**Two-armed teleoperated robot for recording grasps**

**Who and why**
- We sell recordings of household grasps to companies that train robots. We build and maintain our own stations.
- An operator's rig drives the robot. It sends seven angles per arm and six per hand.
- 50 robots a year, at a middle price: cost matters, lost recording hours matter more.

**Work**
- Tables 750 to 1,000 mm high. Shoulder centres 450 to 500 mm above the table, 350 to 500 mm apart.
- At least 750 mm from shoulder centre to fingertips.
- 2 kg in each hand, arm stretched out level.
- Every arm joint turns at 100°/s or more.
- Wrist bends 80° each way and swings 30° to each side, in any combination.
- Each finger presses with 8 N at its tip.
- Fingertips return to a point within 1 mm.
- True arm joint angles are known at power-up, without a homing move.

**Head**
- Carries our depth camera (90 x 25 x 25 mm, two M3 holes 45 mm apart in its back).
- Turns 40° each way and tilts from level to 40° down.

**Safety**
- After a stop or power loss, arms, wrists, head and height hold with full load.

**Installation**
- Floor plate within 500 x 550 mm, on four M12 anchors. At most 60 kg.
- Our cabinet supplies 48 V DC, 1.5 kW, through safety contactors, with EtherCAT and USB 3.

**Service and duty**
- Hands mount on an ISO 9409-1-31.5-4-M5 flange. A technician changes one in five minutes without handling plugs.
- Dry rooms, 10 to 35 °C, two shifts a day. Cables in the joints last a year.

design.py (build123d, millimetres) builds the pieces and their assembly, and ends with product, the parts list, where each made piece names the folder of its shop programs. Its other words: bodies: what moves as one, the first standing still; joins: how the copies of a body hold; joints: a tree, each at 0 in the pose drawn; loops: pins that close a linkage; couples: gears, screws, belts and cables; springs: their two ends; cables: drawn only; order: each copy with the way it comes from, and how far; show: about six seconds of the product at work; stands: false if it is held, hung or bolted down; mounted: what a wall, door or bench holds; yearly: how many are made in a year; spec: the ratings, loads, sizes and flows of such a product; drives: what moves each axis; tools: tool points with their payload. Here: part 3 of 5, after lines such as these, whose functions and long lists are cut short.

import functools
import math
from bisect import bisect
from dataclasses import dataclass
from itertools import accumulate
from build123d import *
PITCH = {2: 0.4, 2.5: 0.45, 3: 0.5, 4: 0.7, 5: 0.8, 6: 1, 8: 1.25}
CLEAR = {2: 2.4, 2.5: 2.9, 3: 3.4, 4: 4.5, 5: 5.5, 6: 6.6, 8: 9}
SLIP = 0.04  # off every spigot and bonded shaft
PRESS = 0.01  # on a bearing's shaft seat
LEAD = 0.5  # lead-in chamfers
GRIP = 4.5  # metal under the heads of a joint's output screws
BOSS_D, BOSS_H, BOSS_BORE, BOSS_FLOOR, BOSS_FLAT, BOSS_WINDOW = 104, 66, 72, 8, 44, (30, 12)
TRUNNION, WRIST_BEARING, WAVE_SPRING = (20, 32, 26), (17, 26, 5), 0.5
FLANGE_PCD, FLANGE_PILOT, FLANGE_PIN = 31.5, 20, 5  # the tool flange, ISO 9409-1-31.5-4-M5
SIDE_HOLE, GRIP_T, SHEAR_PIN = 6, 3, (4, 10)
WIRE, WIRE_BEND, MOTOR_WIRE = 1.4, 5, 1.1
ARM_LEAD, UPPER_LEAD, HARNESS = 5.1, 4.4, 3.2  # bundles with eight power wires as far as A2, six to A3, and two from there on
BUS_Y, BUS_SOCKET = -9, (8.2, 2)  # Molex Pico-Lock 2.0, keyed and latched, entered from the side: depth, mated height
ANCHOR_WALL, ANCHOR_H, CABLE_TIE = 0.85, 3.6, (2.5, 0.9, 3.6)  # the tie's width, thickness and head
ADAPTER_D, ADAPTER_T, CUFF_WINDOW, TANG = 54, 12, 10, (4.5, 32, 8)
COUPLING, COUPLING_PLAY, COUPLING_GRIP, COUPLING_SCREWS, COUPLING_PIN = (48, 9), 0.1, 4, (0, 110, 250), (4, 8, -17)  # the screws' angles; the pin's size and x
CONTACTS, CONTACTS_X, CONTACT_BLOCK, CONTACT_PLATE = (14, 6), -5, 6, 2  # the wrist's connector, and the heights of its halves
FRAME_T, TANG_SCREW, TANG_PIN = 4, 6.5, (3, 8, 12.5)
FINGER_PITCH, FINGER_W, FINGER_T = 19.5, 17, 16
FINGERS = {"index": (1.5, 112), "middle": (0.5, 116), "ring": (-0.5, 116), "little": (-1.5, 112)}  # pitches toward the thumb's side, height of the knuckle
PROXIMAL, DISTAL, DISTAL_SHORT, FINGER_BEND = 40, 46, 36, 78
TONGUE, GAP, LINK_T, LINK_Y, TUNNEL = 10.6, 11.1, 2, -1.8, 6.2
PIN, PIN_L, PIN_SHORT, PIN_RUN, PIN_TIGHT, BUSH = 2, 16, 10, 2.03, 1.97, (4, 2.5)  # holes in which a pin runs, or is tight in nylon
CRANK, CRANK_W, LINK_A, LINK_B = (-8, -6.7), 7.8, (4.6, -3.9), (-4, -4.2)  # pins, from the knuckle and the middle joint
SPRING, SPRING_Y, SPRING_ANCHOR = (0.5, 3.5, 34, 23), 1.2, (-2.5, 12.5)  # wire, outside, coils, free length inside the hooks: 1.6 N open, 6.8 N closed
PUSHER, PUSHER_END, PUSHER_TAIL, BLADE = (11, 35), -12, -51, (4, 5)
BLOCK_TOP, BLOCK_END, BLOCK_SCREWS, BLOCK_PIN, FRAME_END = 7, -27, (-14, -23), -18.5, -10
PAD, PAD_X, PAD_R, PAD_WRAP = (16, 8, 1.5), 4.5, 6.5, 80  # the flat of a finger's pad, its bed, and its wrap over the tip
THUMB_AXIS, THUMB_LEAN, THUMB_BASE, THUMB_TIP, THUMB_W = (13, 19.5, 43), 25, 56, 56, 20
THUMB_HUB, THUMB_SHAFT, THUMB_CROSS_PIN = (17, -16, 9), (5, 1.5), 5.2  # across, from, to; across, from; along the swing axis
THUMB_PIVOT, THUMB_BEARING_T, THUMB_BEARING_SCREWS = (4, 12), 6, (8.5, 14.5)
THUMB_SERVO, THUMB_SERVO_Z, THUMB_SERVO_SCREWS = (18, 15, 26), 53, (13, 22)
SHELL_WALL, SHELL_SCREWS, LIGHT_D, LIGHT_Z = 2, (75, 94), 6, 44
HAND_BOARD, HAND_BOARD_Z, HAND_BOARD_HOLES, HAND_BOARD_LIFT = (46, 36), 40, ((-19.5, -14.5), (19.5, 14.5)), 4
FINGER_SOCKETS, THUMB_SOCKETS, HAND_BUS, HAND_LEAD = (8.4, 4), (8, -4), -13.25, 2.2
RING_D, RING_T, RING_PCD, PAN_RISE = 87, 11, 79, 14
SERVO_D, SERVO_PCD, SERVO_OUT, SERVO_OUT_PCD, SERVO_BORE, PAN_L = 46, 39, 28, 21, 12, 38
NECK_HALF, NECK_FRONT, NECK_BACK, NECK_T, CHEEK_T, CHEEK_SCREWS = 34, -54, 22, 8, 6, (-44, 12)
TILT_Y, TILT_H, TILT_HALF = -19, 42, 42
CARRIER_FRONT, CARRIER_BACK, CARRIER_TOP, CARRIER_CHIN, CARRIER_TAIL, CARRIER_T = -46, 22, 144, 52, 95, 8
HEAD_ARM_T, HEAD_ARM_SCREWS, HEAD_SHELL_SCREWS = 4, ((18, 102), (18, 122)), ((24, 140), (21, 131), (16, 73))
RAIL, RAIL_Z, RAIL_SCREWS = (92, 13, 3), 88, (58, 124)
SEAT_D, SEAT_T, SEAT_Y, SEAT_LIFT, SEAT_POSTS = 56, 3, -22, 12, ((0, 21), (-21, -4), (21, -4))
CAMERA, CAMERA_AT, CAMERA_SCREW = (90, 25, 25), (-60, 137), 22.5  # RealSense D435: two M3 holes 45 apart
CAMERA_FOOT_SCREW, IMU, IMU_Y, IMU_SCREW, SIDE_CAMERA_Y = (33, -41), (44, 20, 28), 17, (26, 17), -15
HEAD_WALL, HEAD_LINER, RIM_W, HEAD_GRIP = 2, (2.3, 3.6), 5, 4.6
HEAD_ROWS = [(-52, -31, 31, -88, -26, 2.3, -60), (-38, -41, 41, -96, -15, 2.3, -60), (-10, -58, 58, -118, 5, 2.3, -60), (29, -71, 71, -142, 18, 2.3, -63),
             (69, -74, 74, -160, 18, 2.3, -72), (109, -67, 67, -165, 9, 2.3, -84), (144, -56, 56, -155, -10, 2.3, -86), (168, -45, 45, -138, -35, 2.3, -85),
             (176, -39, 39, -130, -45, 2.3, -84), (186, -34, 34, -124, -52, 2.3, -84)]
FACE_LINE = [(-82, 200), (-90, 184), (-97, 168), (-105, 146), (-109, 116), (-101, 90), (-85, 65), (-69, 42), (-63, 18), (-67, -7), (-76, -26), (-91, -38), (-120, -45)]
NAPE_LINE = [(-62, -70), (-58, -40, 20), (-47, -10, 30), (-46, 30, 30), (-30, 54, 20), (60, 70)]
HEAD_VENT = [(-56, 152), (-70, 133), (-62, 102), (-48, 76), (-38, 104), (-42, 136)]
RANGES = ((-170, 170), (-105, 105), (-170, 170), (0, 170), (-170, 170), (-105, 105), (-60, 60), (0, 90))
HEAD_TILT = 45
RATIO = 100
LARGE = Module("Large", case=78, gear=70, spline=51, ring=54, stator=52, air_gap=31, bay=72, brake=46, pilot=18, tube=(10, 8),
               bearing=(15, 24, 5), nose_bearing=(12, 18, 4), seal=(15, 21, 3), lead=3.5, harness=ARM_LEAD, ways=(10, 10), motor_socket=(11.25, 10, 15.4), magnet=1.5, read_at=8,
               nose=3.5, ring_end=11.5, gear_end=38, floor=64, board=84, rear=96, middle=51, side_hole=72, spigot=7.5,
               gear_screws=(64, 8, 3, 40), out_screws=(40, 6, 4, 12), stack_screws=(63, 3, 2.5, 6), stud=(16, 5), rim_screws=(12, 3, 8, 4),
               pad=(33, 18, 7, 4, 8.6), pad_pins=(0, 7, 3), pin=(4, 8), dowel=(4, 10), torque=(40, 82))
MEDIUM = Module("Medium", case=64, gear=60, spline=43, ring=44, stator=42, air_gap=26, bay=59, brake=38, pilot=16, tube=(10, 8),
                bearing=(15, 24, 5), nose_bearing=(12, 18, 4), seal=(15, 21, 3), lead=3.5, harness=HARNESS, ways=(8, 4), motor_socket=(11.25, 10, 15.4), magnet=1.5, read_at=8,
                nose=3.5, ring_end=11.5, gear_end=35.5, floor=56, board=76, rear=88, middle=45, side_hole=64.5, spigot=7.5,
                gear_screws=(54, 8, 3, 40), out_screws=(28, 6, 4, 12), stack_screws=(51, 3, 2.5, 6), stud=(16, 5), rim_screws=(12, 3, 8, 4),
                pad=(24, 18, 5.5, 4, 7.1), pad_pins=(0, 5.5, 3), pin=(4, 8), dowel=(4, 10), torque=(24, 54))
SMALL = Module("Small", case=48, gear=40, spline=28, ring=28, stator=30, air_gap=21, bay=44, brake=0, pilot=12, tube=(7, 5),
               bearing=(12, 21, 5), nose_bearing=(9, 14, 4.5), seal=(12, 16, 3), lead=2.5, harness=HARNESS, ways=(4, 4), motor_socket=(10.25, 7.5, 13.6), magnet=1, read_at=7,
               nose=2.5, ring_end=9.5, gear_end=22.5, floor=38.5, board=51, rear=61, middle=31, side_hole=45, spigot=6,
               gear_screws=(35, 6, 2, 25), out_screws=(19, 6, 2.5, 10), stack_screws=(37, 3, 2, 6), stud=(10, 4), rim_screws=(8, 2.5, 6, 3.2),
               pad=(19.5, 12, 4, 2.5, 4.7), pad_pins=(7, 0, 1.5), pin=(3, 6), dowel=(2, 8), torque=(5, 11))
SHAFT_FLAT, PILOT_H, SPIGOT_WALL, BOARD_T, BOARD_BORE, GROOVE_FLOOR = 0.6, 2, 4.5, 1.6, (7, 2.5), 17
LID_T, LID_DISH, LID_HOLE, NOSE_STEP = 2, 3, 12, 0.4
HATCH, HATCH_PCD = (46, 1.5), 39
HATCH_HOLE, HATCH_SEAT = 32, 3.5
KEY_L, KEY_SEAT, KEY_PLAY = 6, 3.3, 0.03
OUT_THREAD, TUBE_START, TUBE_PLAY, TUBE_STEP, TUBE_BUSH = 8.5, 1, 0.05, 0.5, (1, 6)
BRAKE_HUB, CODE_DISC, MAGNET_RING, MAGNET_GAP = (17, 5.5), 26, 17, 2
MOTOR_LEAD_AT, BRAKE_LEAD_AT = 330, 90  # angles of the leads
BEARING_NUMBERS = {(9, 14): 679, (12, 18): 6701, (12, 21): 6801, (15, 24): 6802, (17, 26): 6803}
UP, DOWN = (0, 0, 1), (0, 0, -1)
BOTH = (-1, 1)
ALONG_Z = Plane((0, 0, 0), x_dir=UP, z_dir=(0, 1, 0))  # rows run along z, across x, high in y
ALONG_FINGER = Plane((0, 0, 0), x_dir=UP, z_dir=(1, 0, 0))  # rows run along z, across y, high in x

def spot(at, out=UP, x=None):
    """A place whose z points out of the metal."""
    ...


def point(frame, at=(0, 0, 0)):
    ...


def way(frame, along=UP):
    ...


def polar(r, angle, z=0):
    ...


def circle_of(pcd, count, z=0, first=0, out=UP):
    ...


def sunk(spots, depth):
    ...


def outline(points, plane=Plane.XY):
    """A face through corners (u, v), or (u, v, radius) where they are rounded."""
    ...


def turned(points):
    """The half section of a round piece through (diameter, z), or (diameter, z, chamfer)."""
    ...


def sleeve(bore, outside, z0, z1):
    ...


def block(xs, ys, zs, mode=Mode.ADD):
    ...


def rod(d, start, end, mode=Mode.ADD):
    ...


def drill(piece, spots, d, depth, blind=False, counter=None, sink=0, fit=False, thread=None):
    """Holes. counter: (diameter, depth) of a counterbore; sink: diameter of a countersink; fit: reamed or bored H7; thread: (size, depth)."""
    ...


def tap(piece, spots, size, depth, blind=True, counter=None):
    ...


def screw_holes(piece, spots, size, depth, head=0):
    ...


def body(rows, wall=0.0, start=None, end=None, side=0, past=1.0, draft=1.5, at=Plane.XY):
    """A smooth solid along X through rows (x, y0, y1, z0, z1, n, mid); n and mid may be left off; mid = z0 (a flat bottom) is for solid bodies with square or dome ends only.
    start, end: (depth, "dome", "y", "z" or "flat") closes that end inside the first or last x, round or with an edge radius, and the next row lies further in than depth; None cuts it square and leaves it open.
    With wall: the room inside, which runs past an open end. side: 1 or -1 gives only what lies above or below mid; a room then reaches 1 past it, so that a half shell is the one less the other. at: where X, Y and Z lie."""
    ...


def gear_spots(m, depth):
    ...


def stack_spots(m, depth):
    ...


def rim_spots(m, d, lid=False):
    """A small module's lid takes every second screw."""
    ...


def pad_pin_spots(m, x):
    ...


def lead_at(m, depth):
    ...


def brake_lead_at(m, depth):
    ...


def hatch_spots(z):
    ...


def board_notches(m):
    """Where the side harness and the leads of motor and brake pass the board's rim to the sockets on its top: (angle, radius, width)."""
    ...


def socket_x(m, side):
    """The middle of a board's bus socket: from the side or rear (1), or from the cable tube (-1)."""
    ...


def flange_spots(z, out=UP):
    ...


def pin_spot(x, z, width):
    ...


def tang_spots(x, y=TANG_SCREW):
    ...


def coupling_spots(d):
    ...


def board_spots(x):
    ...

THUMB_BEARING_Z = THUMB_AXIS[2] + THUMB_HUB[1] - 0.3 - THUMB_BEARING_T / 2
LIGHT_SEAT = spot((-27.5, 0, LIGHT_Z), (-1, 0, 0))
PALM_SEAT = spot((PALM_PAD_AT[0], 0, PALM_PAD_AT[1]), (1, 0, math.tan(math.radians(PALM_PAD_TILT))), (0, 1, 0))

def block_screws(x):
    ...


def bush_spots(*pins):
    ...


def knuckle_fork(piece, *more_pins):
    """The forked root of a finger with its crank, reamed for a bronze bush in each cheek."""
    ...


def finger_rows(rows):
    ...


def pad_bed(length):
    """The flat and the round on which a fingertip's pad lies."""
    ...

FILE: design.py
def spring_ends():
    """Its hooks bear on the far sides of the anchor pin in the first segment and of the link's pin in the tip."""
    a, b = Vector(SPRING_ANCHOR[0], SPRING_Y, SPRING_ANCHOR[1]), Vector(LINK_B[0], SPRING_Y, PROXIMAL + LINK_B[1])
    outward = (b - a).normalized() * PIN / 2
    return a - outward, b + outward


SPRING_L = round((spring_ends()[1] - spring_ends()[0]).length, 2)


def make_finger_spring():
    wire, outside = SPRING[:2]
    with BuildPart() as p:
        revolve(sleeve(outside - 2 * wire, outside, 0, SPRING_L))
        for z in (0, SPRING_L):
            block((-PIN / 2, outside), (-outside, outside), (z - PIN - 0.3, z + PIN + 0.3), Mode.SUBTRACT)
    return p.part


def pad_outline(end):
    long, wide, _ = PAD
    return outline([(-long, -wide / 2, wide / 2), (end, -wide / 2), (end, wide / 2), (-long, wide / 2, wide / 2)])


def make_finger_pad():
    """As it lies on the finger: flat along x, then rolled down over the tip."""
    with BuildPart() as p:
        extrude(pad_outline(0), PAD[2], dir=UP)
        revolve(p.faces().sort_by(Axis.X)[-1], Axis((0, 0, -PAD_R), (0, 1, 0)), PAD_WRAP)
    return p.part


def thumb_shaft(d, x0, x1, mode):
    """A D-shaft along x."""
    half = math.sqrt((d / 2) ** 2 - (d / 2 - 0.5) ** 2)
    a, b = Vector(x0, -half, d / 2 - 0.5), Vector(x0, half, d / 2 - 0.5)
    extrude(Face(Wire([Edge.make_three_point_arc(a, (x0, 0, -d / 2), b), Edge.make_line(b, a)])), x1 - x0, dir=(1, 0, 0), mode=mode)


LEAN = Rot(0, THUMB_LEAN, 0)
THUMB_KNUCKLE = LEAN * Pos(0, 0, THUMB_BASE)


def make_thumb_base():
    """x is the swing axis, toward the fingers. Its hub lies between the servo and a second pivot, and its arm leans toward the fingers."""
    (hub, heel, nose), x, rear = THUMB_HUB, CRANK[0], PUSHER_END - PUSHER[1]
    rows = [(z, -w / 2, w / 2, -back, front, 3.5, -4) for z, w, back, front in ((-3, hub - 1.5, 14, 6), (8, THUMB_W - 1, 16.5, 9), (26, THUMB_W, 17.5, 9), (THUMB_BASE + PUSHER_END, THUMB_W, 18, 8))]
    side = Plane(THUMB_KNUCKLE * Plane.XZ.location)
    with BuildPart() as p:
        add(LEAN * body(rows, draft=0, at=ALONG_FINGER))
        block((nose, 30), (-THUMB_W, THUMB_W), (-20, hub / 2 + 0.5), Mode.SUBTRACT)  # clears the servo
        rod(hub, (heel, 0, 0), (nose, 0, 0))
        extrude(outline([(-2, -14), (BLOCK_TOP, -14), (4.5, 4.5, 4), (-4.5, 4.5, 4), (-4.5, -3, 2), (-2, -8)], side), TONGUE / 2, both=True)
        pocket = outline([(x + 5.8, -5.8, 1), (x + 5.8, 5.8, 1), (x - 5.8, 5.8, 4), (x - 5.8, -5.8, 4)], Plane(THUMB_KNUCKLE).offset(rear - 0.6))
        for rocked in (0, -2.6):
            extrude(pocket, PUSHER[1] + 2, dir=way(LEAN, (rocked, 0, PUSHER[1])), mode=Mode.SUBTRACT)
        for i in BOTH:  # the tail's fork, on either side of a blade
            slot = outline([(x - 3.5, rear), (x - 3.5, PUSHER_TAIL - 3.5, 3), (x + 3.5, PUSHER_TAIL - 3.5, 3), (x + 3.5, rear)], side.offset(i * (BLADE[0] / 2 - 0.15)))
            extrude(slot, 3.5, dir=(0, -i, 0), mode=Mode.SUBTRACT)
        rod(5, point(LEAN, (-2.2, 0, -3)), point(LEAN, (-2.2, 0, 10)), Mode.SUBTRACT)  # the lead's way, out by the heel
        block((-7, -2), (-THUMB_W, THUMB_W), (-THUMB_W, -1), Mode.SUBTRACT)
        thumb_shaft(THUMB_SHAFT[0] + 0.1, THUMB_SHAFT[1] - 0.3, nose + 1, Mode.SUBTRACT)
        drill(p, [spot((heel, 0, 0), (-1, 0, 0))], THUMB_PIVOT[0] + 0.03, 6.5, blind=True, sink=THUMB_PIVOT[0] + 0.8, fit=True)
        drill(p, [THUMB_KNUCKLE * pin_spot(0, 0, TONGUE)], PIN_TIGHT, TONGUE, fit=True)
        drill(p, [THUMB_KNUCKLE * pin_spot(x, PUSHER_TAIL, THUMB_W - 1), pin_spot(THUMB_CROSS_PIN, 0, THUMB_W - 1)], PIN_TIGHT, THUMB_W - 1, fit=True)
    return p.part


def thumb_bearing_screws():
    return [spot((FRAME_T / 2 + 6 - THUMB_AXIS[0], y, 0), (1, 0, 0)) for y in THUMB_BEARING_SCREWS]


def make_thumb_bearing():
    """About the swing axis: the thumb's second pivot, on the wrist's side of its hub. It is turned over for the other hand."""
    foot, eye, end = FRAME_T / 2 - THUMB_AXIS[0], 4.5, THUMB_BEARING_SCREWS[1] + 4
    with BuildPart() as p:
        extrude(outline([(foot, -3), (eye, -eye - 0.4, 4), (eye, eye, 4), (foot + 6, eye, 1.6), (foot + 6, end, 1), (foot, end)]), THUMB_BEARING_T / 2, both=True)
        drill(p, [spot((0, 0, THUMB_BEARING_T / 2))], THUMB_PIVOT[0] - 2 * PRESS, THUMB_BEARING_T, fit=True)
        screw_holes(p, thumb_bearing_screws(), 2.5, 6)
    return p.part


def make_thumb_tip():
    rows = finger_rows([(-8, THUMB_W - 1, 8, 8, 4.5), (8, THUMB_W - 1, 9.5, 8.5, 3.5), (28, THUMB_W - 1, 8.5, 8, 2.8), (THUMB_TIP, THUMB_W - 5, 5, 6.5, 2.5)])
    with BuildPart() as p:
        add(body(rows, start=(8, "y"), end=(9, "dome"), draft=0, at=ALONG_FINGER))
        pad_bed(THUMB_TIP)
        knuckle_fork(p)
    return p.part


def make_thumb_servo():
    """On the swing axis; z = 0 is its output face."""
    foot, half = FRAME_T / 2 - THUMB_AXIS[0], THUMB_SERVO[1] / 2
    with BuildPart() as p:
        extrude(outline([(foot, -half), (foot + THUMB_SERVO[0], -half, 5), (foot + THUMB_SERVO[0], half, 5), (foot, half)]), THUMB_SERVO[2], dir=UP)
        rod(5.1, (0, 0, 0), (0, 0, 10), Mode.SUBTRACT)
        for z in THUMB_SERVO_SCREWS:
            rod(2, (foot, 0, z), (foot + 5, 0, z), Mode.SUBTRACT)
    return p.part


def make_thumb_servo_shaft():
    face = THUMB_SERVO_Z - THUMB_AXIS[2]
    with BuildPart() as p:
        thumb_shaft(*THUMB_SHAFT, face, Mode.ADD)
        rod(THUMB_SHAFT[0], (face, 0, 0), (face + 9.9, 0, 0))
        drill(p, [pin_spot(THUMB_CROSS_PIN, 0, 6)], PIN, 6)
    return p.part


# Neck and head


def servo_spots(z, out=UP):
    return circle_of(SERVO_PCD, 4, z, 45, out)


def horn_spots(z, out=UP):
    return circle_of(SERVO_OUT_PCD, 6, z, 0, out)


def make_neck_ring():
    with BuildPart() as p:
        revolve(turned([(SERVO_OUT + 2, 0), (SERVO_D + SLIP, 0), (SERVO_D + SLIP, -2, LEAD), (BOSS_BORE - SLIP, -2, LEAD), (BOSS_BORE - SLIP, 0), (RING_D, 0, 0.4), (RING_D, RING_T, 0.4), (SERVO_OUT + 2, RING_T, 0.4)]))
        screw_holes(p, circle_of(RING_PCD, 4, RING_T, 45) + servo_spots(RING_T), 3, RING_T, RING_T - GRIP)
    return p.part


def make_neck_servo(z0, z1, ends):
    with BuildPart() as p:
        revolve(turned([(SERVO_OUT + 0.1, z0), (SERVO_D, z0, LEAD), (SERVO_D, z1, LEAD), (SERVO_OUT + 0.1, z1), (SERVO_OUT + 0.1, z1 - 10), (SERVO_OUT + 4.1, z1 - 12), (SERVO_OUT + 0.1, z1 - 14)]))
        with Locations(*[s for z in ends for s in servo_spots(z)]):
            Hole(1.5, 7.5)
    return p.part


def make_neck_servo_output(z0, z1, face, ends):
    with BuildPart() as p:
        revolve(turned([(SERVO_BORE, z0), (SERVO_OUT, z0, LEAD), (SERVO_OUT, face - 14), (SERVO_OUT + 4, face - 12), (SERVO_OUT, face - 10), (SERVO_OUT, z1, LEAD), (SERVO_BORE, z1)]))
        with Locations(*[s for z in ends for s in horn_spots(z)]):
            Hole(1.5, 7.5)
    return p.part


def cheek_spots(x):
    return [spot((x, y, NECK_T / 2), (x, 0, 0)) for y in CHEEK_SCREWS]


TILT_SEAT = spot((0, TILT_Y, TILT_H), (1, 0, 0), (0, 1, 0))
HORN_SEAT = spot((0, 0, 0), (1, 0, 0), (0, 1, 0))


def make_neck_base():
    with BuildPart() as p:
        extrude(outline([(-NECK_HALF, NECK_FRONT + 3, 1), (NECK_HALF, NECK_FRONT + 3, 1), (NECK_HALF, NECK_BACK, 1), (-NECK_HALF, NECK_BACK, 1)]), NECK_T, dir=UP)
        drill(p, [spot((0, 0, NECK_T))], SERVO_BORE, NECK_T, sink=SERVO_BORE + 1)
        screw_holes(p, horn_spots(NECK_T), 3, NECK_T, 3.5)
        tap(p, cheek_spots(NECK_HALF) + cheek_spots(-NECK_HALF), 3, 7.5)
    return p.part

def make_neck_cheek():
    """Both cheeks are this plate; x = 0 is its face toward the robot's right."""
    with BuildPart() as p:
        with BuildSketch(Plane.YZ):
            add(outline([(NECK_FRONT, 0, 2), (NECK_BACK, 0, 2), (NECK_BACK, TILT_H + 6, 20), (TILT_Y + 14, TILT_H + 40, 14), (TILT_Y - 26, TILT_H + 24, 16), (NECK_FRONT, TILT_H - 26, 20)]))
        extrude(amount=CHEEK_T)
        rod(SERVO_OUT + 1, (0, TILT_Y, TILT_H), (CHEEK_T, TILT_Y, TILT_H), Mode.SUBTRACT)
        screw_holes(p, cheek_spots(CHEEK_T) + [TILT_SEAT * s for s in servo_spots(CHEEK_T)], 3, CHEEK_T)
    return p.part


def side_spots(x, places):
    return [spot((x, y, z), (x, 0, 0)) for y, z in places]


def make_head_arm():
    with BuildPart() as p:
        with BuildSketch(Plane.YZ):
            Circle(18)
            add(outline([(16, -4), (30, 62, 20), (30, 146, 5), (11, 146, 5), (11, 62, 20), (-13, 8)]))
            Circle(SERVO_BORE / 2 + 0.5, mode=Mode.SUBTRACT)
        extrude(amount=HEAD_ARM_T)
        screw_holes(p, [HORN_SEAT * s for s in horn_spots(HEAD_ARM_T)] + side_spots(HEAD_ARM_T, HEAD_ARM_SCREWS), 3, HEAD_ARM_T)
        tap(p, side_spots(HEAD_ARM_T, HEAD_SHELL_SCREWS), 3, HEAD_ARM_T, blind=False)
    return p.part


RAIL_Y = CARRIER_FRONT + CARRIER_T / 2
DECK_Z = CARRIER_TOP - CARRIER_T / 2


def post_spots(z):
    return [spot((x, SEAT_Y + y, z)) for x, y in SEAT_POSTS]


def pair_of(x, y, z, out=UP):
    return [spot((i * x, y, z), out) for i in BOTH]


def make_sensor_carrier():
    front, back, under = CARRIER_FRONT + CARRIER_T, CARRIER_BACK - CARRIER_T, CARRIER_TOP - CARRIER_T
    with BuildPart() as p:
        extrude(outline([(CARRIER_FRONT, CARRIER_CHIN, 3), (front, CARRIER_CHIN), (front, under, 7.5), (back, under, 7.5), (back, CARRIER_TAIL), (CARRIER_BACK, CARRIER_TAIL, 3),
                         (CARRIER_BACK, CARRIER_TOP), (CARRIER_FRONT, CARRIER_TOP)], Plane.YZ), TILT_HALF, both=True)
        with BuildSketch(Plane.XZ.offset(-CARRIER_FRONT)):
            with Locations((0, 92)):
                SlotOverall(60, 7)
        extrude(amount=-CARRIER_T, mode=Mode.SUBTRACT)
        for x in (-TILT_HALF, TILT_HALF):
            tap(p, side_spots(x, [*HEAD_ARM_SCREWS, *[(RAIL_Y, z) for z in RAIL_SCREWS]]), 3, 10)
            tap(p, side_spots(x, [(SIDE_CAMERA_Y, DECK_Z)]), 4, 10)
        tap(p, post_spots(CARRIER_TOP), 3, CARRIER_T, blind=False)
        tap(p, pair_of(*CAMERA_FOOT_SCREW, CARRIER_TOP) + pair_of(*IMU_SCREW, CARRIER_TOP), 3, 9)
    return p.part


def make_sensor_rail():
    with BuildPart() as p:
        with BuildSketch(Plane.YZ):
            with Locations((RAIL_Y, RAIL_Z)):
                RectangleRounded(RAIL[1], RAIL[0], 2)
            for z0, z1 in ((48, 62), (72, 110), (120, 128)):
                SlotCenterPoint((RAIL_Y, (z0 + z1) / 2), (RAIL_Y, z1), 6 if z1 - z0 > 20 else CLEAR[3], mode=Mode.SUBTRACT)
        extrude(amount=RAIL[2])
    return p.part


def make_scanner_seat():
    with BuildPart() as p:
        with BuildSketch():
            Circle(SEAT_D / 2)
            Circle(3, mode=Mode.SUBTRACT)
            with PolarLocations(16, 3, 30):
                SlotOverall(16, 8, rotation=90, mode=Mode.SUBTRACT)
            with Locations(*SEAT_POSTS):
                Circle(CLEAR[3] / 2, mode=Mode.SUBTRACT)
        extrude(amount=SEAT_T)
    return p.part


def make_camera_bracket():
    (y, z), top = CAMERA_AT, CARRIER_TOP
    with BuildPart() as p:
        extrude(outline([(-35, top), (-35, top + 5), (y + 5, top + 5), (y + 5, top + 12), (y - 9, top + 12), (y - 9, top + 8), (y, top + 8), (y, z - 7), (y + 5, z - 7), (y + 5, top)], Plane.YZ), 40, both=True)
        screw_holes(p, pair_of(*CAMERA_FOOT_SCREW, top + 5), 3, 5)
        screw_holes(p, pair_of(CAMERA_SCREW, y, z, (0, -1, 0)), 3, 5)
    return p.part


def make_depth_camera():
    """y = 0 is its back."""
    with BuildPart() as p:
        with BuildSketch(Plane.XZ):
            RectangleRounded(CAMERA[0], CAMERA[2], 10)
        extrude(amount=CAMERA[1])
        with BuildSketch(Plane.XZ.offset(CAMERA[1])):
            RectangleRounded(CAMERA[0] - 4, CAMERA[2] - 4, 8)
        extrude(amount=-1, mode=Mode.SUBTRACT)
        with Locations(*pair_of(CAMERA_SCREW, 0, 0, (0, 1, 0))):
            Hole(1.5, 4)
    return p.part


def make_depth_camera_window():
    with BuildPart() as p:
        with BuildSketch(Plane.XZ.offset(CAMERA[1])):
            RectangleRounded(CAMERA[0] - 4, CAMERA[2] - 4, 8)
        extrude(amount=-1)
    return p.part


def make_side_camera():
    with BuildPart() as p:
        revolve(turned([(0, -8), (4, -8), (4, 0), (12, 0), (12, 3), (20, 3), (20, 14, 1), (8, 14), (8, 13), (0, 13)]))
    return p.part


def make_imu():
    with BuildPart() as p:
        with BuildSketch():
            with Locations((0, IMU_Y)):
                RectangleRounded(*IMU[:2], 2)
        extrude(amount=IMU[2])
        chamfer(p.edges().group_by(Axis.Z)[-1], 1)
        with BuildSketch():
            SlotCenterPoint((0, IMU_Y), IMU_SCREW, 9)
        extrude(amount=2)
        screw_holes(p, pair_of(*IMU_SCREW, 2), 3, 2)
    return p.part


@functools.cache
def head_body(wall, grow=0):
    rows = [(z + grow * (k - 4.5) / 4.5, x0 - grow, x1 + grow, y0 - grow, y1 + grow, n, mid) for k, (z, x0, x1, y0, y1, n, mid) in enumerate(HEAD_ROWS)]
    return body(rows, wall, start=(5, "flat"), end=(5, "flat"), draft=0, at=ALONG_Z)


def before_face(shift):
    """All that lies in front of the face opening, seen from the side, and shift behind it."""
    line = Edge.make_spline([Vector(0, y, z) for y, z in FACE_LINE])
    steps = [k / 24 for k in range(25)]
    edge = Edge.make_spline([line @ t + Vector(1, 0, 0).cross(line % t) * shift for t in steps])
    corners = [edge @ 1, Vector(0, -220, (edge @ 1).Z), Vector(0, -220, (edge @ 0).Z), edge @ 0]
    return Face(Wire([edge, *(Edge.make_line(a, b) for a, b in zip(corners, corners[1:]))]))


def head_openings():
    extrude(before_face(RIM_W / 2), 100, both=True, mode=Mode.SUBTRACT)
    extrude(outline(NAPE_LINE + [(60, -70)], Plane.YZ), 100, both=True, mode=Mode.SUBTRACT)


def shell_spots(x):
    return [Rot(HEAD_TILT, 0, 0) * s for s in side_spots(x, HEAD_SHELL_SCREWS)]


def make_head_shell(side):
    """About the tilt axis, upright as it stands. side = -1 is the mirror image, for the right half."""
    seat = TILT_HALF + HEAD_ARM_T
    with BuildPart() as p:
        with Locations(*shell_spots(seat)):
            Cylinder(4.8, 35, align=(Align.CENTER, Align.CENTER, Align.MIN))
        add(head_body(HEAD_WALL / 2), mode=Mode.INTERSECT)
        add(head_body(0) - head_body(HEAD_WALL))
        head_openings()
        block((-100, 0.15), (-200, 100), (-100, 200), Mode.SUBTRACT)
        extrude(Face(Wire([Edge.make_spline([Vector(0, y, z) for y, z in HEAD_VENT], periodic=True)])), 100, both=True, mode=Mode.SUBTRACT)
        drill(p, shell_spots(seat + 34), CLEAR[3], 34, counter=(6.2, 34 - HEAD_GRIP))
        if side < 0:
            mirror(about=Plane.YZ, mode=Mode.REPLACE)
    return p.part


def make_head_liner():
    """The light baffle inside the shell."""
    with BuildPart() as p:
        add(head_body(HEAD_LINER[0]))
        add(head_body(HEAD_LINER[1]), mode=Mode.SUBTRACT)
        head_openings()
        with BuildSketch(Plane.YZ):
            a, b, c = (Vector(s.position.Y, s.position.Z) for s in shell_spots(1))
            SlotCenterPoint((a + b) / 2, b, 10.2)
            with Locations(c):
                Circle(5.1)
        extrude(amount=100, both=True, mode=Mode.SUBTRACT)
    return p.part


def make_face_rim():
    """The bead that stiffens the edge of the face opening."""
    with BuildPart() as p:
        add(head_body(0, 1))
        add(head_body(HEAD_LINER[1] + 0.3), mode=Mode.SUBTRACT)
        extrude(before_face(RIM_W / 2), 100, both=True, mode=Mode.INTERSECT)
        extrude(before_face(-RIM_W / 2), 100, both=True, mode=Mode.SUBTRACT)
    return p.part


# Layout: where each copy stands, what it moves with, and the order of assembly

PIECES, PLACES, BODIES = {}, {}, {"base": []}
JOINS, JOINTS, LOOPS, COUPLES, SPRINGS, DRIVES, TOOLS, CABLES, ORDER = [], [], [], [], [], [], [], [], []
GIRDLE = []  # boss, yokes and both A1 modules go on as one unit
BLACK, BRIGHT, SHELL = "#1b1b1e anodised aluminium", "aluminium", "#262628 plastic"
AL, HARD_AL = "aluminium 6061-T6", "aluminium 7075-T6"
STANDARDS = {"Cap": "ISO4762", "Button": "ISO7380", "Flat": "ISO10642", "Set": "ISO4026", "Hex": "ISO4017"}
SCREWS, BUSHES = {}, {}
WORLD = Location()


def made(name, material, finish, folder=None, **more):
    PIECES[name] = {"folder": folder or name.lower().replace(" ", "_"), "material": material, "finish": finish, **more}
    return name


def bought(name, what, finish=None, grams=None, **more):
    PIECES[name] = {"bought": what, **({"finish": finish, "grams": grams} if finish else {}), **more}
    return name


def threads(spots, size, depth, male=False):
    return [{"male": male, "d": size, "pitch": PITCH[size], "from": point(s), "to": point(s, (0, 0, -depth))} for s in spots]


def place(piece, at, on):
    PLACES.setdefault(piece, []).append(at)
    name = f"{piece}-{len(PLACES[piece])}"
    BODIES.setdefault(on, []).append(name)
    return name


def step(steps, names, frame=None, along=UP, travel=40):
    steps.append({"put": names, **({"from": way(frame, along), "travel": travel} if steps and frame else {})})


def put(steps, piece, at, on, along=UP, travel=40, join=None):
    """Places one copy, which comes in from that side of its own frame."""
    name = place(piece, at, on)
    step(steps, [name], at, along, travel)
    if join:
        JOINS.append([name, *join])
    return name


def put_all(steps, piece, spots, on, along=UP, travel=30):
    by_side = {}
    for at in spots:
        by_side.setdefault(tuple(round(v, 3) for v in way(at, along)), (at, []))[1].append(place(piece, at, on))
    for at, names in by_side.values():
        step(steps, names, at, along, travel)


def put_group(steps, name, group, frame, along=UP, travel=40):
    first = not steps
    steps.append({"group": name, "steps": group})
    step(steps, ["@" + name], None if first else frame, along, travel)


def screw(steps, kind, d, length, frame, spots, on, well=0):
    """Class 10.9, set with medium threadlocker."""
    name = bought(f"{kind} screw M{d}x{length}", f"{STANDARDS[kind]} M{d}x{length}")
    SCREWS[name] = (kind, d, length)
    if d < 6:
        PIECES[name]["finish"] = "zinc steel"
    put_all(steps, name, [frame * s for s in spots], on, UP, length + well + 4)


def dowel(steps, d, length, at, on, *into, hardened=False):
    """Pressed in until its outer end is at that place."""
    what = (f"hardened and ground dowel pin {d} m6 x {length}, ISO 8734 A", "steel", round(d * d * length / 162, 2)) if hardened else (f"ISO2338 {d}x{length}",)
    pin = put(steps, bought(f"Dowel {d}x{length}", *what), at * Pos(0, 0, -length), on, UP, length + 2)
    JOINS.extend([pin, piece, "press"] for piece in into)
    return pin


def bearing(steps, size, at, inner_on, outer_on, shaft, along=UP):
    """Pressed on its shaft."""
    number = BEARING_NUMBERS[size[:2]]
    what = "ball bearing {}-2RS, {} x {} x {}".format(number, *size)
    grams = round((size[1] ** 2 - size[0] ** 2) * size[2] / 500, 1)
    races = [place(bought(f"Bearing {number} {ring} ring", what, "steel", grams), at, on) for ring, on in (("inner", inner_on), ("outer", outer_on))]
    step(steps, races, at, along, 25)
    JOINS.append([races[0], shaft, "press"])


def wave_spring(steps, size, at, on, along):
    what = f"wave spring washer for bearing {BEARING_NUMBERS[size[:2]]}, 1.5 high when free"
    put(steps, bought(f"Wave spring {size[1]}", what, "steel", 0.3, material="spring steel"), at, on, along, 20)


def bush(steps, hole, bore, length, at, on, into):
    """Bonded into a hole whose mouth is at that place: slit, it goes round a cable that is already laid; with no bore it shuts the hole."""
    what = f"slit silicone cable grommet, {hole} x {bore} x {length}" if bore else f"silicone blanking plug, {hole} x {length}"
    name = bought(f"Grommet {hole}x{bore}x{length}" if bore else "Blanking plug", what, "black rubber", round(length * (hole**2 - bore**2) / 1100, 2), material="silicone")
    BUSHES[name] = (bore, hole - SLIP, length)
    put(steps, name, at * Pos(0, 0, -length), on, UP, length + 6, (into, "glue"))


def cable_grip(steps, size, seat, y, z, side, on, into):
    """Bonded into the cable way that leaves an output, from its open side: the harness twists only between a grip and the anchor on the board."""
    put(steps, made(f"{size} cable grip", "rubber NBR", "black rubber"), seat * spot((0, y, z), (0, 1, 0), (side, 0, 0)), on, (0, 1, 0), 10, (into, "glue"))


def joint(name, on, moves, frame, axis=UP, limits=None, kind="hinge"):
    JOINTS.append({"name": name, "type": kind, "on": on, "moves": moves, "at": point(frame), "axis": way(frame, axis), **({"range": list(limits)} if limits else {})})


def via(on, frame, *stations):
    """Cable points on one body: (place, direction) in that frame."""
    return [[on, point(frame, at), way(frame, along)] for at, along in stations]


def backward(points):
    return [[on, at, [-v for v in along]] for on, at, along in points[::-1]]


def cable(points, d=HARNESS, finish="black rubber"):
    CABLES.append({"d": d, "finish": finish, "through": points})


# gear size, motor, brake, and grams of: output bearing, output flange, circular spline, flexspline, wave generator, stator, rotor, brake
RATINGS = {LARGE: (20, "250 W, 0.55 N m rated, 1.5 N m peak", "0.7 N m", (90, 154, 200, 26, 50, 110, 43, 85)),
           MEDIUM: (17, "150 W, 0.32 N m rated, 0.9 N m peak", "0.4 N m", (70, 102, 130, 18, 32, 70, 25, 55)),
           SMALL: (11, "50 W, 0.08 N m rated, 0.22 N m peak", "", (31, 35, 42, 6, 10, 28, 8, 0))}


def joint_module(m, name, case, on_case, out, on_out, sign, speed, drives, entry):
    """One module, built on the bench and left open at the rear. case and out: the frames of its housing and its output; sign: the output's turn for a turn of the joint; entry: where the harness passes."""
    size, motor, holding, grams = RATINGS[m]
    reducer = f"strain wave reducer size {size}, {RATIO}:1, hollow cup type, with crossed-roller output bearing and lip seal"
    motor = f"frameless brushless motor {m.stator} mm, 48 V {motor}"
    brake = f"spring-applied brake {m.brake} mm, 48 V 5 W, {holding}"
    steps, rotor, bench = [], name + " rotor", []
    back = case * Pos(0, 0, -m.floor - m.bearing[2])

    shaft = put(bench, made(f"{m.name} rotor shaft", "alloy steel 42CrMo4", "blackened steel"), case, rotor)
    magnets = put(bench, bought(f"{m.name} rotor", motor, "steel", grams[6]), case, rotor, UP, 60, (shaft, "glue"))
    bearing(bench, m.bearing, back, rotor, on_case, shaft, DOWN)
    guide = bought(f"Tube bush {m.tube[0]}", f"dry-running polymer sleeve bearing {m.tube[0]} x {m.tube[0] + TUBE_BUSH[0]} x {TUBE_BUSH[1]}", "#d8cf9a plastic", 0.15)
    put(bench, guide, case * Pos(0, 0, -m.shaft_end), rotor, DOWN, 10, (shaft, "press"))

    housing = put(steps, made("Wrist housing" if entry == "trunnion" else f"{m.name} housing", AL, BLACK), case, on_case)
    seal = bought(f"Shaft seal {m.seal[0]}", "radial lip seal {} x {} x {}, NBR".format(*m.seal), "black rubber", 1, material="rubber NBR")
    put(steps, seal, case * Pos(0, 0, -m.gear_end - m.seal[2]), on_case, UP, 45, (housing, "press"))
    stator = put(steps, bought(f"{m.name} stator", motor, "copper", grams[5]), case, on_case, DOWN, 60, (housing, "glue"))
    put_group(steps, rotor, bench, case, DOWN, 90)
    wave_spring(steps, m.bearing, back * Pos(0, 0, -WAVE_SPRING), on_case, DOWN)
    shield = put(steps, made(f"{m.name} bearing shield", AL, BRIGHT), case, on_case, DOWN)
    bush(steps, round(m.lead + 1.5), m.lead, 2.5, case * spot(lead_at(m, m.shield), DOWN), on_case, shield)
    if m.brake:
        parts = [place(bought(f"{m.name} {part}", brake, finish, mass), case, on) for part, finish, mass, on in
                 (("brake", "blackened steel", grams[7], on_case), ("brake disc", "steel", 7, rotor), ("brake hub", "steel", 4, rotor))]
        step(steps, parts, case, DOWN)
        JOINS.append([parts[2], shaft, "glue"])
    disc = bought(f"Code disc {m.journal}", f"reflective absolute encoder disc {CODE_DISC} mm on a {m.journal} mm aluminium hub", BRIGHT, 3)
    put(steps, disc, case * Pos(0, 0, -m.shaft_end), rotor, DOWN, 30, (shaft, "glue"))
    wave = put(steps, bought(f"{m.name} wave generator", reducer, "steel", grams[4]), case, rotor, UP, 40, (shaft, "glue"))
    bearing(steps, m.nose_bearing, case * Pos(0, 0, -m.nose_seat - m.nose_bearing[2]), rotor, on_out, shaft)
    gear = [place(bought(f"{m.name} {part}", reducer, finish, mass), at, on) for (part, finish, at, on), mass in
            zip((("output bearing", "steel" if m is MEDIUM else "blackened steel", case, on_case), ("output flange", "blackened steel", out, on_out),
                 ("circular spline", "steel", case, on_case), ("flexspline", "steel", out, on_out)), grams)]
    PIECES[f"{m.name} output flange"]["threads"] = threads(circle_of(*m.out_screws[:2]), m.out_screws[2], OUT_THREAD)
    bench = []  # the dowel is pressed into the loose reducer, on a ring anvil inside the cup that backs the flange, so that the rollers carry none of the force
    step(bench, gear)
    dowel(bench, *m.dowel, out * Pos(0, -m.out_screws[0] / 2, 4), on_out, gear[1])
    put_group(steps, name + " reducer", bench, case)
    screw(steps, "Cap", *m.gear_screws[2:], case, gear_spots(m, m.nose), on_case)
    tube = put(steps, made(f"{m.name} cable tube", AL, "#5b5a55 anodised aluminium"), out, on_out, DOWN, 100, (gear[1], "glue"))
    ring = bought(f"Output encoder ring {m.tube[0]}", f"diametral magnet ring {MAGNET_RING} x {m.tube[0] - TUBE_STEP} x {m.magnet}, NdFeB N35SH, epoxy coated, for an absolute encoder", "dark grey plastic", 1.8 if m.brake else 1.3)
    put(steps, ring, case * Pos(0, 0, -m.ring_seat - m.magnet), on_out, DOWN, 30, (tube, "glue"))
    d, long = m.stack_screws[2], round(m.board - m.stack)
    screw(steps, "Set", d, m.stud[0], case, stack_spots(m, m.floor + m.stud[0] - m.stud[1]), on_case, 30)
    post = bought(f"Standoff {long}", f"female-female hex standoff M{d} x {long}, threaded through", "zinc steel", 1.5 if m.brake else 0.7, threads=threads([Pos(0, 0, long)], d, long))
    put_all(steps, post, [case * s for s in stack_spots(m, m.stack)], on_case, UP, 45)
    board = put(steps, made(f"{m.name} drive board", "FR4", "green plastic"), board_top(m, case) * Pos(0, 0, -BOARD_T), on_case, UP, 25)
    screw(steps, "Cap", *m.stack_screws[2:], case, stack_spots(m, m.board + BOARD_T), on_case)
    if name == drives:  # nothing passes through the belt's drive
        size = "Wide" if m is LARGE else "Narrow"
        anchor = put(steps, made(f"{size} harness anchor", "PA12", SHELL), board_top(m, case), on_case, UP, 20, (board, "glue"))
        tie = place(bought(f"{size} cable tie", "nylon cable tie 2.5 x 100, cut off flush", "white plastic", 0.1, material="PA6"), board_top(m, case) * Pos(0, 0, ANCHOR_WALL), on_case)
        steps.append({"put": [tie], "in_place": "tied"})  # drawn tight once the wires are through
        JOINS.append([tie, anchor, "tie"])
    if entry != "trunnion":
        bore = 0 if entry == "rear" else UPPER_LEAD if m is LARGE else HARNESS
        bush(steps, SIDE_HOLE, bore, 2, case * spot((m.case / 2 - 0.2, 0, -m.side_hole), (1, 0, 0)), on_case, housing)

    joint(rotor, on_case, rotor, back)
    COUPLES.append({"follows": rotor, "drive": name, "ratio": -RATIO * sign, "between": [wave, gear[3]], "unit": True})
    DRIVES.append({"joint": drives, "by": [stator, magnets], "rated": m.torque[0], "peak": m.torque[1], "speed": speed, "brake": bool(m.brake)})
    in_motor, (angle, notch, _) = via(on_case, case, (lead_at(m, m.floor - 3), DOWN), (lead_at(m, m.stack), DOWN)), board_notches(m)[1]
    over_edge = [(polar(notch + 1.3, angle, -3.2), UP)] + [(polar(notch - 3, angle, BUS_SOCKET[1] / 2), polar(-1, angle))] * bool(m.brake)
    cable(in_motor + via(on_case, board_top(m, case), *over_edge, ((*m.motor_socket[:0:-1], BUS_SOCKET[1] / 2), (-1, -0.4, 0))), MOTOR_WIRE, "red rubber")
    if m.brake:
        start = polar(m.brake / 2, BRAKE_LEAD_AT, -m.stack - 3), polar(1, BRAKE_LEAD_AT, -0.5)
        cable(via(on_case, case, start, *over_rim(m, brake_lead_at(m, m.board))), 1.5, "blue rubber")
    return steps, housing


def over_rim(m, at):
    """Through a notch in the board's rim, and inward to the socket beside it."""
    inward = Vector(-at[0], -at[1]).normalized()
    return (at, DOWN), (tuple(Vector(at) + inward * 0.8 + (0, 0, -4)), tuple(inward * 0.4 + DOWN))


def board_top(m, case):
    return case * Pos(0, 0, -m.board - BOARD_T) * Rot(180, 0, 0)


def into_socket(m, side, x):
    return ((x, WIRE_BEND, 4), (0, -1, -0.4)), ((socket_x(m, side), BUS_Y + BUS_SOCKET[0] / 2, BUS_SOCKET[1] / 2), (0, -1, 0))


def slack_loop(m, side, x, z):
    """Over a board, from that x and height: half a turn, and down into a bus socket."""
    across = math.copysign(max(abs(socket_x(m, side) - x), 2 * WIRE_BEND), socket_x(m, side) - x)
    return ((x, WIRE_BEND, z), (0, 1, 0)), ((x + across / 2, WIRE_BEND + abs(across) / 2, 0.6 * z + 1.8), (across, 0, 0.7 * (4 - z))), *into_socket(m, side, x + across)


def anchor_to_output(m, case, on_case, out, on_out):
    """From the anchor on a drive board, through the cable tube."""
    return via(on_case, board_top(m, case), ((0, 0, ANCHOR_H), DOWN), ((0, 0, -BOARD_T), DOWN)) + via(on_out, out, ((0, 0.1 - (m.tube[1] - m.harness) / 2, {LARGE: -9, MEDIUM: -7, SMALL: -4.8}[m]), UP))


def at_side_hole(m, case, on_case):
    return via(on_case, case, ((m.case / 2 - 1, 0, -m.side_hole), (-1, 0, 0)))


def notch_to_socket(m, case, on_case):
    """Up through the notch in the board's rim."""
    notch = board_notches(m)[0][1] + 0.3
    return via(on_case, board_top(m, case), ((notch, 0, 0), UP), *slack_loop(m, 1, notch, WIRE_BEND))


def close_module(steps, m, case, on, for_cable):
    lid = put(steps, made("Open rear cover" if for_cable else f"{m.name} rear cover", AL, BLACK), case, on, DOWN, 2 * m.spigot)
    if for_cable:
        bush(steps, LID_HOLE, HARNESS, LID_T, case * spot((0, 0, -m.rear - LID_T), DOWN), on, lid)
    rim_screws(steps, m, case, on, lid=True)
    if m is LARGE:
        seat = case * Pos(0, 0, -m.rear - HATCH_SEAT)
        put(steps, made("Rear hatch", AL, BLACK), seat, on, DOWN, 10)
        screw(steps, "Button", 2.5, 5, seat, hatch_spots(-HATCH[1]), on)


def rim_screws(steps, m, case, on, lid=False):
    """They clamp the rim on its spigot, and carry the seam's torque and bending by friction."""
    screw(steps, "Button", *m.rim_screws[1:3], case, rim_spots(m, m.case - 0.6, lid), on)


def seam_key(steps, m, at, on, spigot):
    dowel(steps, m.pin[0], KEY_L, at * Pos(0, 0, KEY_L - KEY_SEAT), on, spigot)


def pin_pad(steps, m, case, on, housing, side=1):
    for at in pad_pin_spots(m, side * (m.case / 2 + m.pad_pins[2])):
        dowel(steps, *m.pin, case * at, on, housing)


def output_screws(steps, m, out, on, grip=GRIP):
    screw(steps, "Cap", *m.out_screws[2:], out, circle_of(*m.out_screws[:2], grip), on)


def finger_drive(steps, name, knuckle, on, moves, along):
    """The actuator behind a knuckle, and the hinge that it works."""
    unit = "micro linear servo actuator 12 V, 150 N, 14 mm stroke, self-locking lead screw, forked tail and rod eye, with driver, position and force sensor"
    pair = [place(bought("Finger actuator", unit, "steel", 19), knuckle, name + " actuator"), place(bought("Finger actuator rod", unit, "steel", 3), knuckle, name + " rod")]
    step(steps, pair, knuckle, along, 65)
    joint(name, on, moves, knuckle, (0, 1, 0), (0, FINGER_BEND))
    joint(name + " actuator", on, name + " actuator", knuckle * Pos(CRANK[0], 0, PUSHER_TAIL), (0, 1, 0))
    joint(name + " rod", name + " actuator", name + " rod", knuckle * Pos(CRANK[0], 0, PUSHER_END), UP, (0, -2 * CRANK[1]), "slide")
    LOOPS.append({"between": [moves, name + " rod"], "at": point(knuckle, (CRANK[0], 0, CRANK[1])), "axis": way(knuckle, (0, 1, 0))})
    DRIVES.append({"joint": name, "by": pair, "rated": 1, "peak": 1.2, "speed": 110, "brake": True})
    return pair[1]


def finger_pin(steps, frame, at, length, on, into, side=1):
    dowel(steps, PIN, length, frame * pin_spot(*at, side * length), on, into, hardened=True)


def bushed(piece, frame, on, *more_pins):
    """A finger's forked segment with its bushes, built aside."""
    steps = []
    segment = put(steps, made(piece, "PA12", SHELL), frame, on)
    for at in bush_spots((0, 0), CRANK, *more_pins):
        put(steps, bought("Finger bush", "oiled sintered bronze bush 2 x 4 x 2.5", "bronze", 0.16, material="bronze"), frame * at * Pos(0, 0, -BUSH[1]), on, UP, 6, (segment, "press"))
    return steps, segment


def finger_pad(steps, frame, length, on, piece):
    put(steps, made("Finger pad", "rubber NBR", "black rubber"), frame * spot((PAD_X, 0, length - PAD[2] - PAD_R), (1, 0, 0), UP), on, (1, 0, 1), 10, (piece, "glue"))


def finger(name, knuckle, palm, short):
    """A finger with its knuckle block and actuator, built aside. Its spring pulls it open, as a grasped thing does, so that no pin changes sides in its hole."""
    steps, middle, tip_body = [], knuckle * Pos(0, 0, PROXIMAL), name + " tip"
    piece, length = ("Short fingertip", DISTAL_SHORT) if short else ("Fingertip", DISTAL)
    tip = put(steps, made("Tip knuckle", HARD_AL, BLACK), middle, tip_body)
    finger_pad(steps, middle, length, tip_body, put(steps, made(piece, "PA12", SHELL), middle, tip_body, UP, 18, (tip, "glue")))
    put(steps, made("Finger link", "stainless steel 304", "stainless steel"), knuckle * Pos(0, LINK_Y, 0), name + " link", DOWN, 15)
    finger_pin(steps, middle, LINK_B, PIN_SHORT, tip_body, tip)
    lug = put(steps, made("Knuckle block", HARD_AL, BLACK), knuckle, palm, DOWN, 20)
    finger_pin(steps, knuckle, LINK_A, PIN_SHORT, palm, lug)
    bench, segment = bushed("Finger segment", knuckle, name, (0, PROXIMAL))
    finger_pin(bench, knuckle, SPRING_ANCHOR, PIN_L, name, segment)
    low, high = spring_ends()
    spring = put(bench, made("Finger spring", "spring steel", "steel"), knuckle * spot(low, high - low, Vector(0, 1, 0).cross(high - low)), name, UP, 40)
    SPRINGS.append({"copy": spring, "from": [name, point(knuckle, low)], "to": [tip_body, point(knuckle, high)]})
    put_group(steps, name + " segment", bench, knuckle, (-1, 0, -0.08), 25)
    finger_pin(steps, middle, (0, 0), PIN_L, tip_body, tip)
    finger_pin(steps, knuckle, (0, 0), PIN_L, palm, lug)
    finger_pin(steps, knuckle, CRANK, PIN_L, name + " rod", finger_drive(steps, name, knuckle, palm, name, DOWN))
    joint(tip_body, name, tip_body, middle, (0, 1, 0))
    joint(name + " link", palm, name + " link", knuckle * Pos(LINK_A[0], LINK_Y, LINK_A[1]), (0, 1, 0))
    LOOPS.append({"between": [name + " link", tip_body], "at": point(middle, (LINK_B[0], LINK_Y, LINK_B[1])), "axis": way(middle, (0, 1, 0))})
    return steps


def thumb(name, at):
    """The thumb with the actuator that bends it, built aside."""
    steps, knuckle, root = [], at * THUMB_KNUCKLE, name + " base"
    base = put(steps, made("Thumb base", "PA12", SHELL), at, root)
    pusher = finger_drive(steps, name + " bend", knuckle, root, name, way(Rot(0, -3, 0)))
    steps[-1]["turn"] = {"at": point(knuckle, (CRANK[0], 0, PUSHER_TAIL)), "axis": way(knuckle, (0, 1, 0)), "angle": -3}  # rocked back, it passes the knuckle's lug
    finger_pin(steps, knuckle, (CRANK[0], PUSHER_TAIL), PIN_L, root, base)
    bench, tip = bushed("Thumb tip", knuckle, name)
    finger_pad(bench, knuckle, THUMB_TIP, name, tip)
    put_group(steps, name + " tip", bench, knuckle, UP, 20)
    finger_pin(steps, knuckle, (0, 0), PIN_L, root, base)
    finger_pin(steps, knuckle, CRANK, PIN_L, name + " bend rod", pusher)
    return steps, base

def hand(order, side, s, at, swing):
    """The coupling goes on the tool flange as any tool does. The hand is built, closed and tested aside; pushed over the coupling, it meets its contacts, and three screws hold it."""
    steps, palm, bench = [], f"{side} hand", []
    contacts = "4-pole blind-mate spring-contact connector, 2.54 pitch, 100 V 3 A"
    coupling = put(bench, made("Hand coupling", AL, BLACK), at, palm)
    dowel(bench, FLANGE_PIN, 10, at * spot((0, s * FLANGE_PCD / 2, -4), DOWN), palm, coupling)
    dowel(bench, *COUPLING_PIN[:2], at * Pos(COUPLING_PIN[2], 0, ADAPTER_T), palm, coupling)
    put(bench, bought("Wrist connector", f"{contacts}: spring half with leads", "black plastic", 1), at, palm, UP, 12, (coupling, "glue"))
    put_group(order, palm + " coupling", bench, at, UP, 10)
    screw(order, "Cap", 5, 12, at, flange_spots(COUPLING_GRIP), palm)

    frame = put(steps, made("Palm frame", AL, BRIGHT), at, palm)
    lift = FRAME_T / 2 + HAND_BOARD_LIFT
    top, edge = -lift - BOARD_T - 4, HAND_BOARD_Z + HAND_BOARD[1] / 2 - FINGER_SOCKETS[1]
    for digit in ("middle", "ring", "index", "little"):
        k, z = -s * FINGERS[digit][0], FINGERS[digit][1]
        name, knuckle = f"{side} {digit}", at * Pos(0, k * FINGER_PITCH, z)
        put_group(steps, name + " finger", finger(name, knuckle, palm, digit == "little"), at, UP, 55)
        dowel(steps, PIN, 8, knuckle * spot((BLOCK_TOP - 0.5, 0, BLOCK_PIN), (1, 0, 0)), palm, frame)
        screw(steps, "Cap", 2.5, 8, knuckle, block_screws(BLOCK_TOP - 1), palm)
        finger_pin(steps, knuckle, (CRANK[0], PUSHER_TAIL), PIN_SHORT, palm, frame, math.copysign(1, k))
        cable(via(palm, at, ((top, k * FINGER_SOCKETS[0], edge), (-1, 0, 0)), ((-18, k * 14, edge + 9), (0, k / 2, 1)))
              + via(name + " actuator", knuckle, ((CRANK[0] - PUSHER[0] / 2, 0, -40), (1, 0, 0.6))), HAND_LEAD)

    name, axis = f"{side} thumb", (THUMB_AXIS[0], -s * THUMB_AXIS[1])
    servo, root = at * Pos(*axis, THUMB_SERVO_Z), at * spot((*axis, THUMB_AXIS[2]), polar(1, -s * (90 - swing)), UP)
    unit = "micro worm-gear servo 12 V, 1.2 N m, 5 mm D-shaft, with driver and position sensor"
    holes = [spot((FRAME_T / 2 - THUMB_AXIS[0], 0, z), (-1, 0, 0)) for z in THUMB_SERVO_SCREWS]
    pair = [place(bought("Thumb servo", unit, "steel", 26, threads=threads(holes, 2, 5)), servo, palm), place(bought("Thumb servo shaft", unit, "steel", 3), root, name + " base")]
    step(steps, pair, at, (1, 0, 0))
    screw(steps, "Cap", 2, 8, servo, sunk(holes, -FRAME_T), palm)
    bench, base = thumb(name, root)
    put_group(steps, name, bench, at, DOWN, 20)
    finger_pin(steps, root, (THUMB_CROSS_PIN, 0), PIN_L, name + " base", base, s if swing > 45 else -s)
    bench, seat = [], at * spot((*axis, THUMB_BEARING_Z), (0, 0, s), (1, 0, 0))
    eye = put(bench, made("Thumb bearing", AL, BRIGHT), seat, palm)
    dowel(bench, *THUMB_PIVOT, at * spot((*axis, THUMB_BEARING_Z - THUMB_BEARING_T / 2), DOWN), palm, eye)
    put_group(steps, name + " bearing", bench, at, DOWN, 25)
    screw(steps, "Cap", 2.5, 10, seat, thumb_bearing_screws(), palm)
    joint(name + " swing", palm, name + " base", servo, (0, 0, s), [limit - swing for limit in RANGES[7]])
    DRIVES.append({"joint": name + " swing", "by": pair, "rated": 0.6, "peak": 1.2, "speed": 160, "brake": True})
    first, second = (HAND_BOARD_Z + v for v in THUMB_SOCKETS)
    cable(via(palm, at, ((2 - lift, 0, first), (1, 0, 0)), ((3, 0, first), (1, 0, 0)), ((10, -s * 4, 57), (0, -s * 0.5, 1)), ((10, -s * 12, 65), (0, -s, 0.3))), HAND_LEAD)
    cable(via(palm, at, ((2 - lift, 0, second), (1, 0, 0)), ((4, -s * 4, second + 1), (1, -s * 1.5, 0.3)))
          + via(name + " base", root * LEAN, ((-2.4, 0, -3), UP), ((-2.6, 0, THUMB_BASE + PUSHER_END - PUSHER[1]), UP)), HAND_LEAD)

    put_all(steps, bought("Spacer 4", "round spacer sleeve for M2, 4 long", "brass", 0.3), [at * p for p in board_spots(-FRAME_T / 2)], palm)
    put(steps, made("Hand board", "FR4", "green plastic"), at * spot((-lift, 0, HAND_BOARD_Z), (-1, 0, 0), (0, -1, 0)), palm)
    screw(steps, "Cap", 2, 8, at, board_spots(-lift - BOARD_T), palm)
    for pin in tang_spots(-FRAME_T / 2, TANG_PIN[2]):
        dowel(steps, *TANG_PIN[:2], at * pin, palm, frame)
    bench = []
    adapter = put(bench, made("Hand adapter", AL, "#d8361c anodised aluminium"), at, palm)
    put(bench, bought("Hand connector", f"{contacts}: flat half with leads", "black plastic", 0.5), at, palm, DOWN, 15, (adapter, "glue"))
    put_group(steps, palm + " adapter", bench, at, (1, 0, 0), 60)
    screw(steps, "Cap", 3, 8, at, tang_spots(-FRAME_T / 2), palm)
    cable(via(palm, at, ((CONTACTS_X, 0, COUPLING[1] + CONTACT_PLATE), UP), ((-lift - BOARD_T - BUS_SOCKET[1] / 2, 0, HAND_BOARD_Z + HAND_BUS - BUS_SOCKET[0] / 2), UP)), WIRE, "red rubber")
    bench = []
    back = put(bench, made("Hand back", "PA12", SHELL), at, palm)
    put(bench, bought("Status light", "light pipe 6 x 18, blue acrylic", "#3a3cf0 plastic", 0.4, material="acrylic"), at * LIGHT_SEAT, palm, UP, 22, (back, "glue"))
    put_group(steps, palm + " back", bench, at, (-1, 0, 0))
    shell = place(made(f"{side.title()} palm shell", "PA12", SHELL), at, palm)
    round_the_thumb = [Vector(8, 0, 0), Vector(20, 0, 4), Vector(0, s * 90, 0)]
    steps.append({"put": [shell], "path": [[leg.length * v for v in way(at, leg)] for leg in round_the_thumb]})
    put(steps, made("Palm pad", "rubber NBR", "black rubber"), at * PALM_SEAT, palm, UP, 5, (shell, "glue"))
    put_all(steps, bought("Shell screw", "TAPPING 2.2x13"), [at * spot((5, 0, z), (1, 0, 0)) for z in SHELL_SCREWS], palm, UP, 40)
    put_group(order, palm, steps, at, UP, 20)
    screw(order, "Flat", 3, 8, at, coupling_spots(ADAPTER_D), palm)
    TOOLS.append({"on": frame, "at": point(at, (30, 0, 90)), "payload_kg": 2})
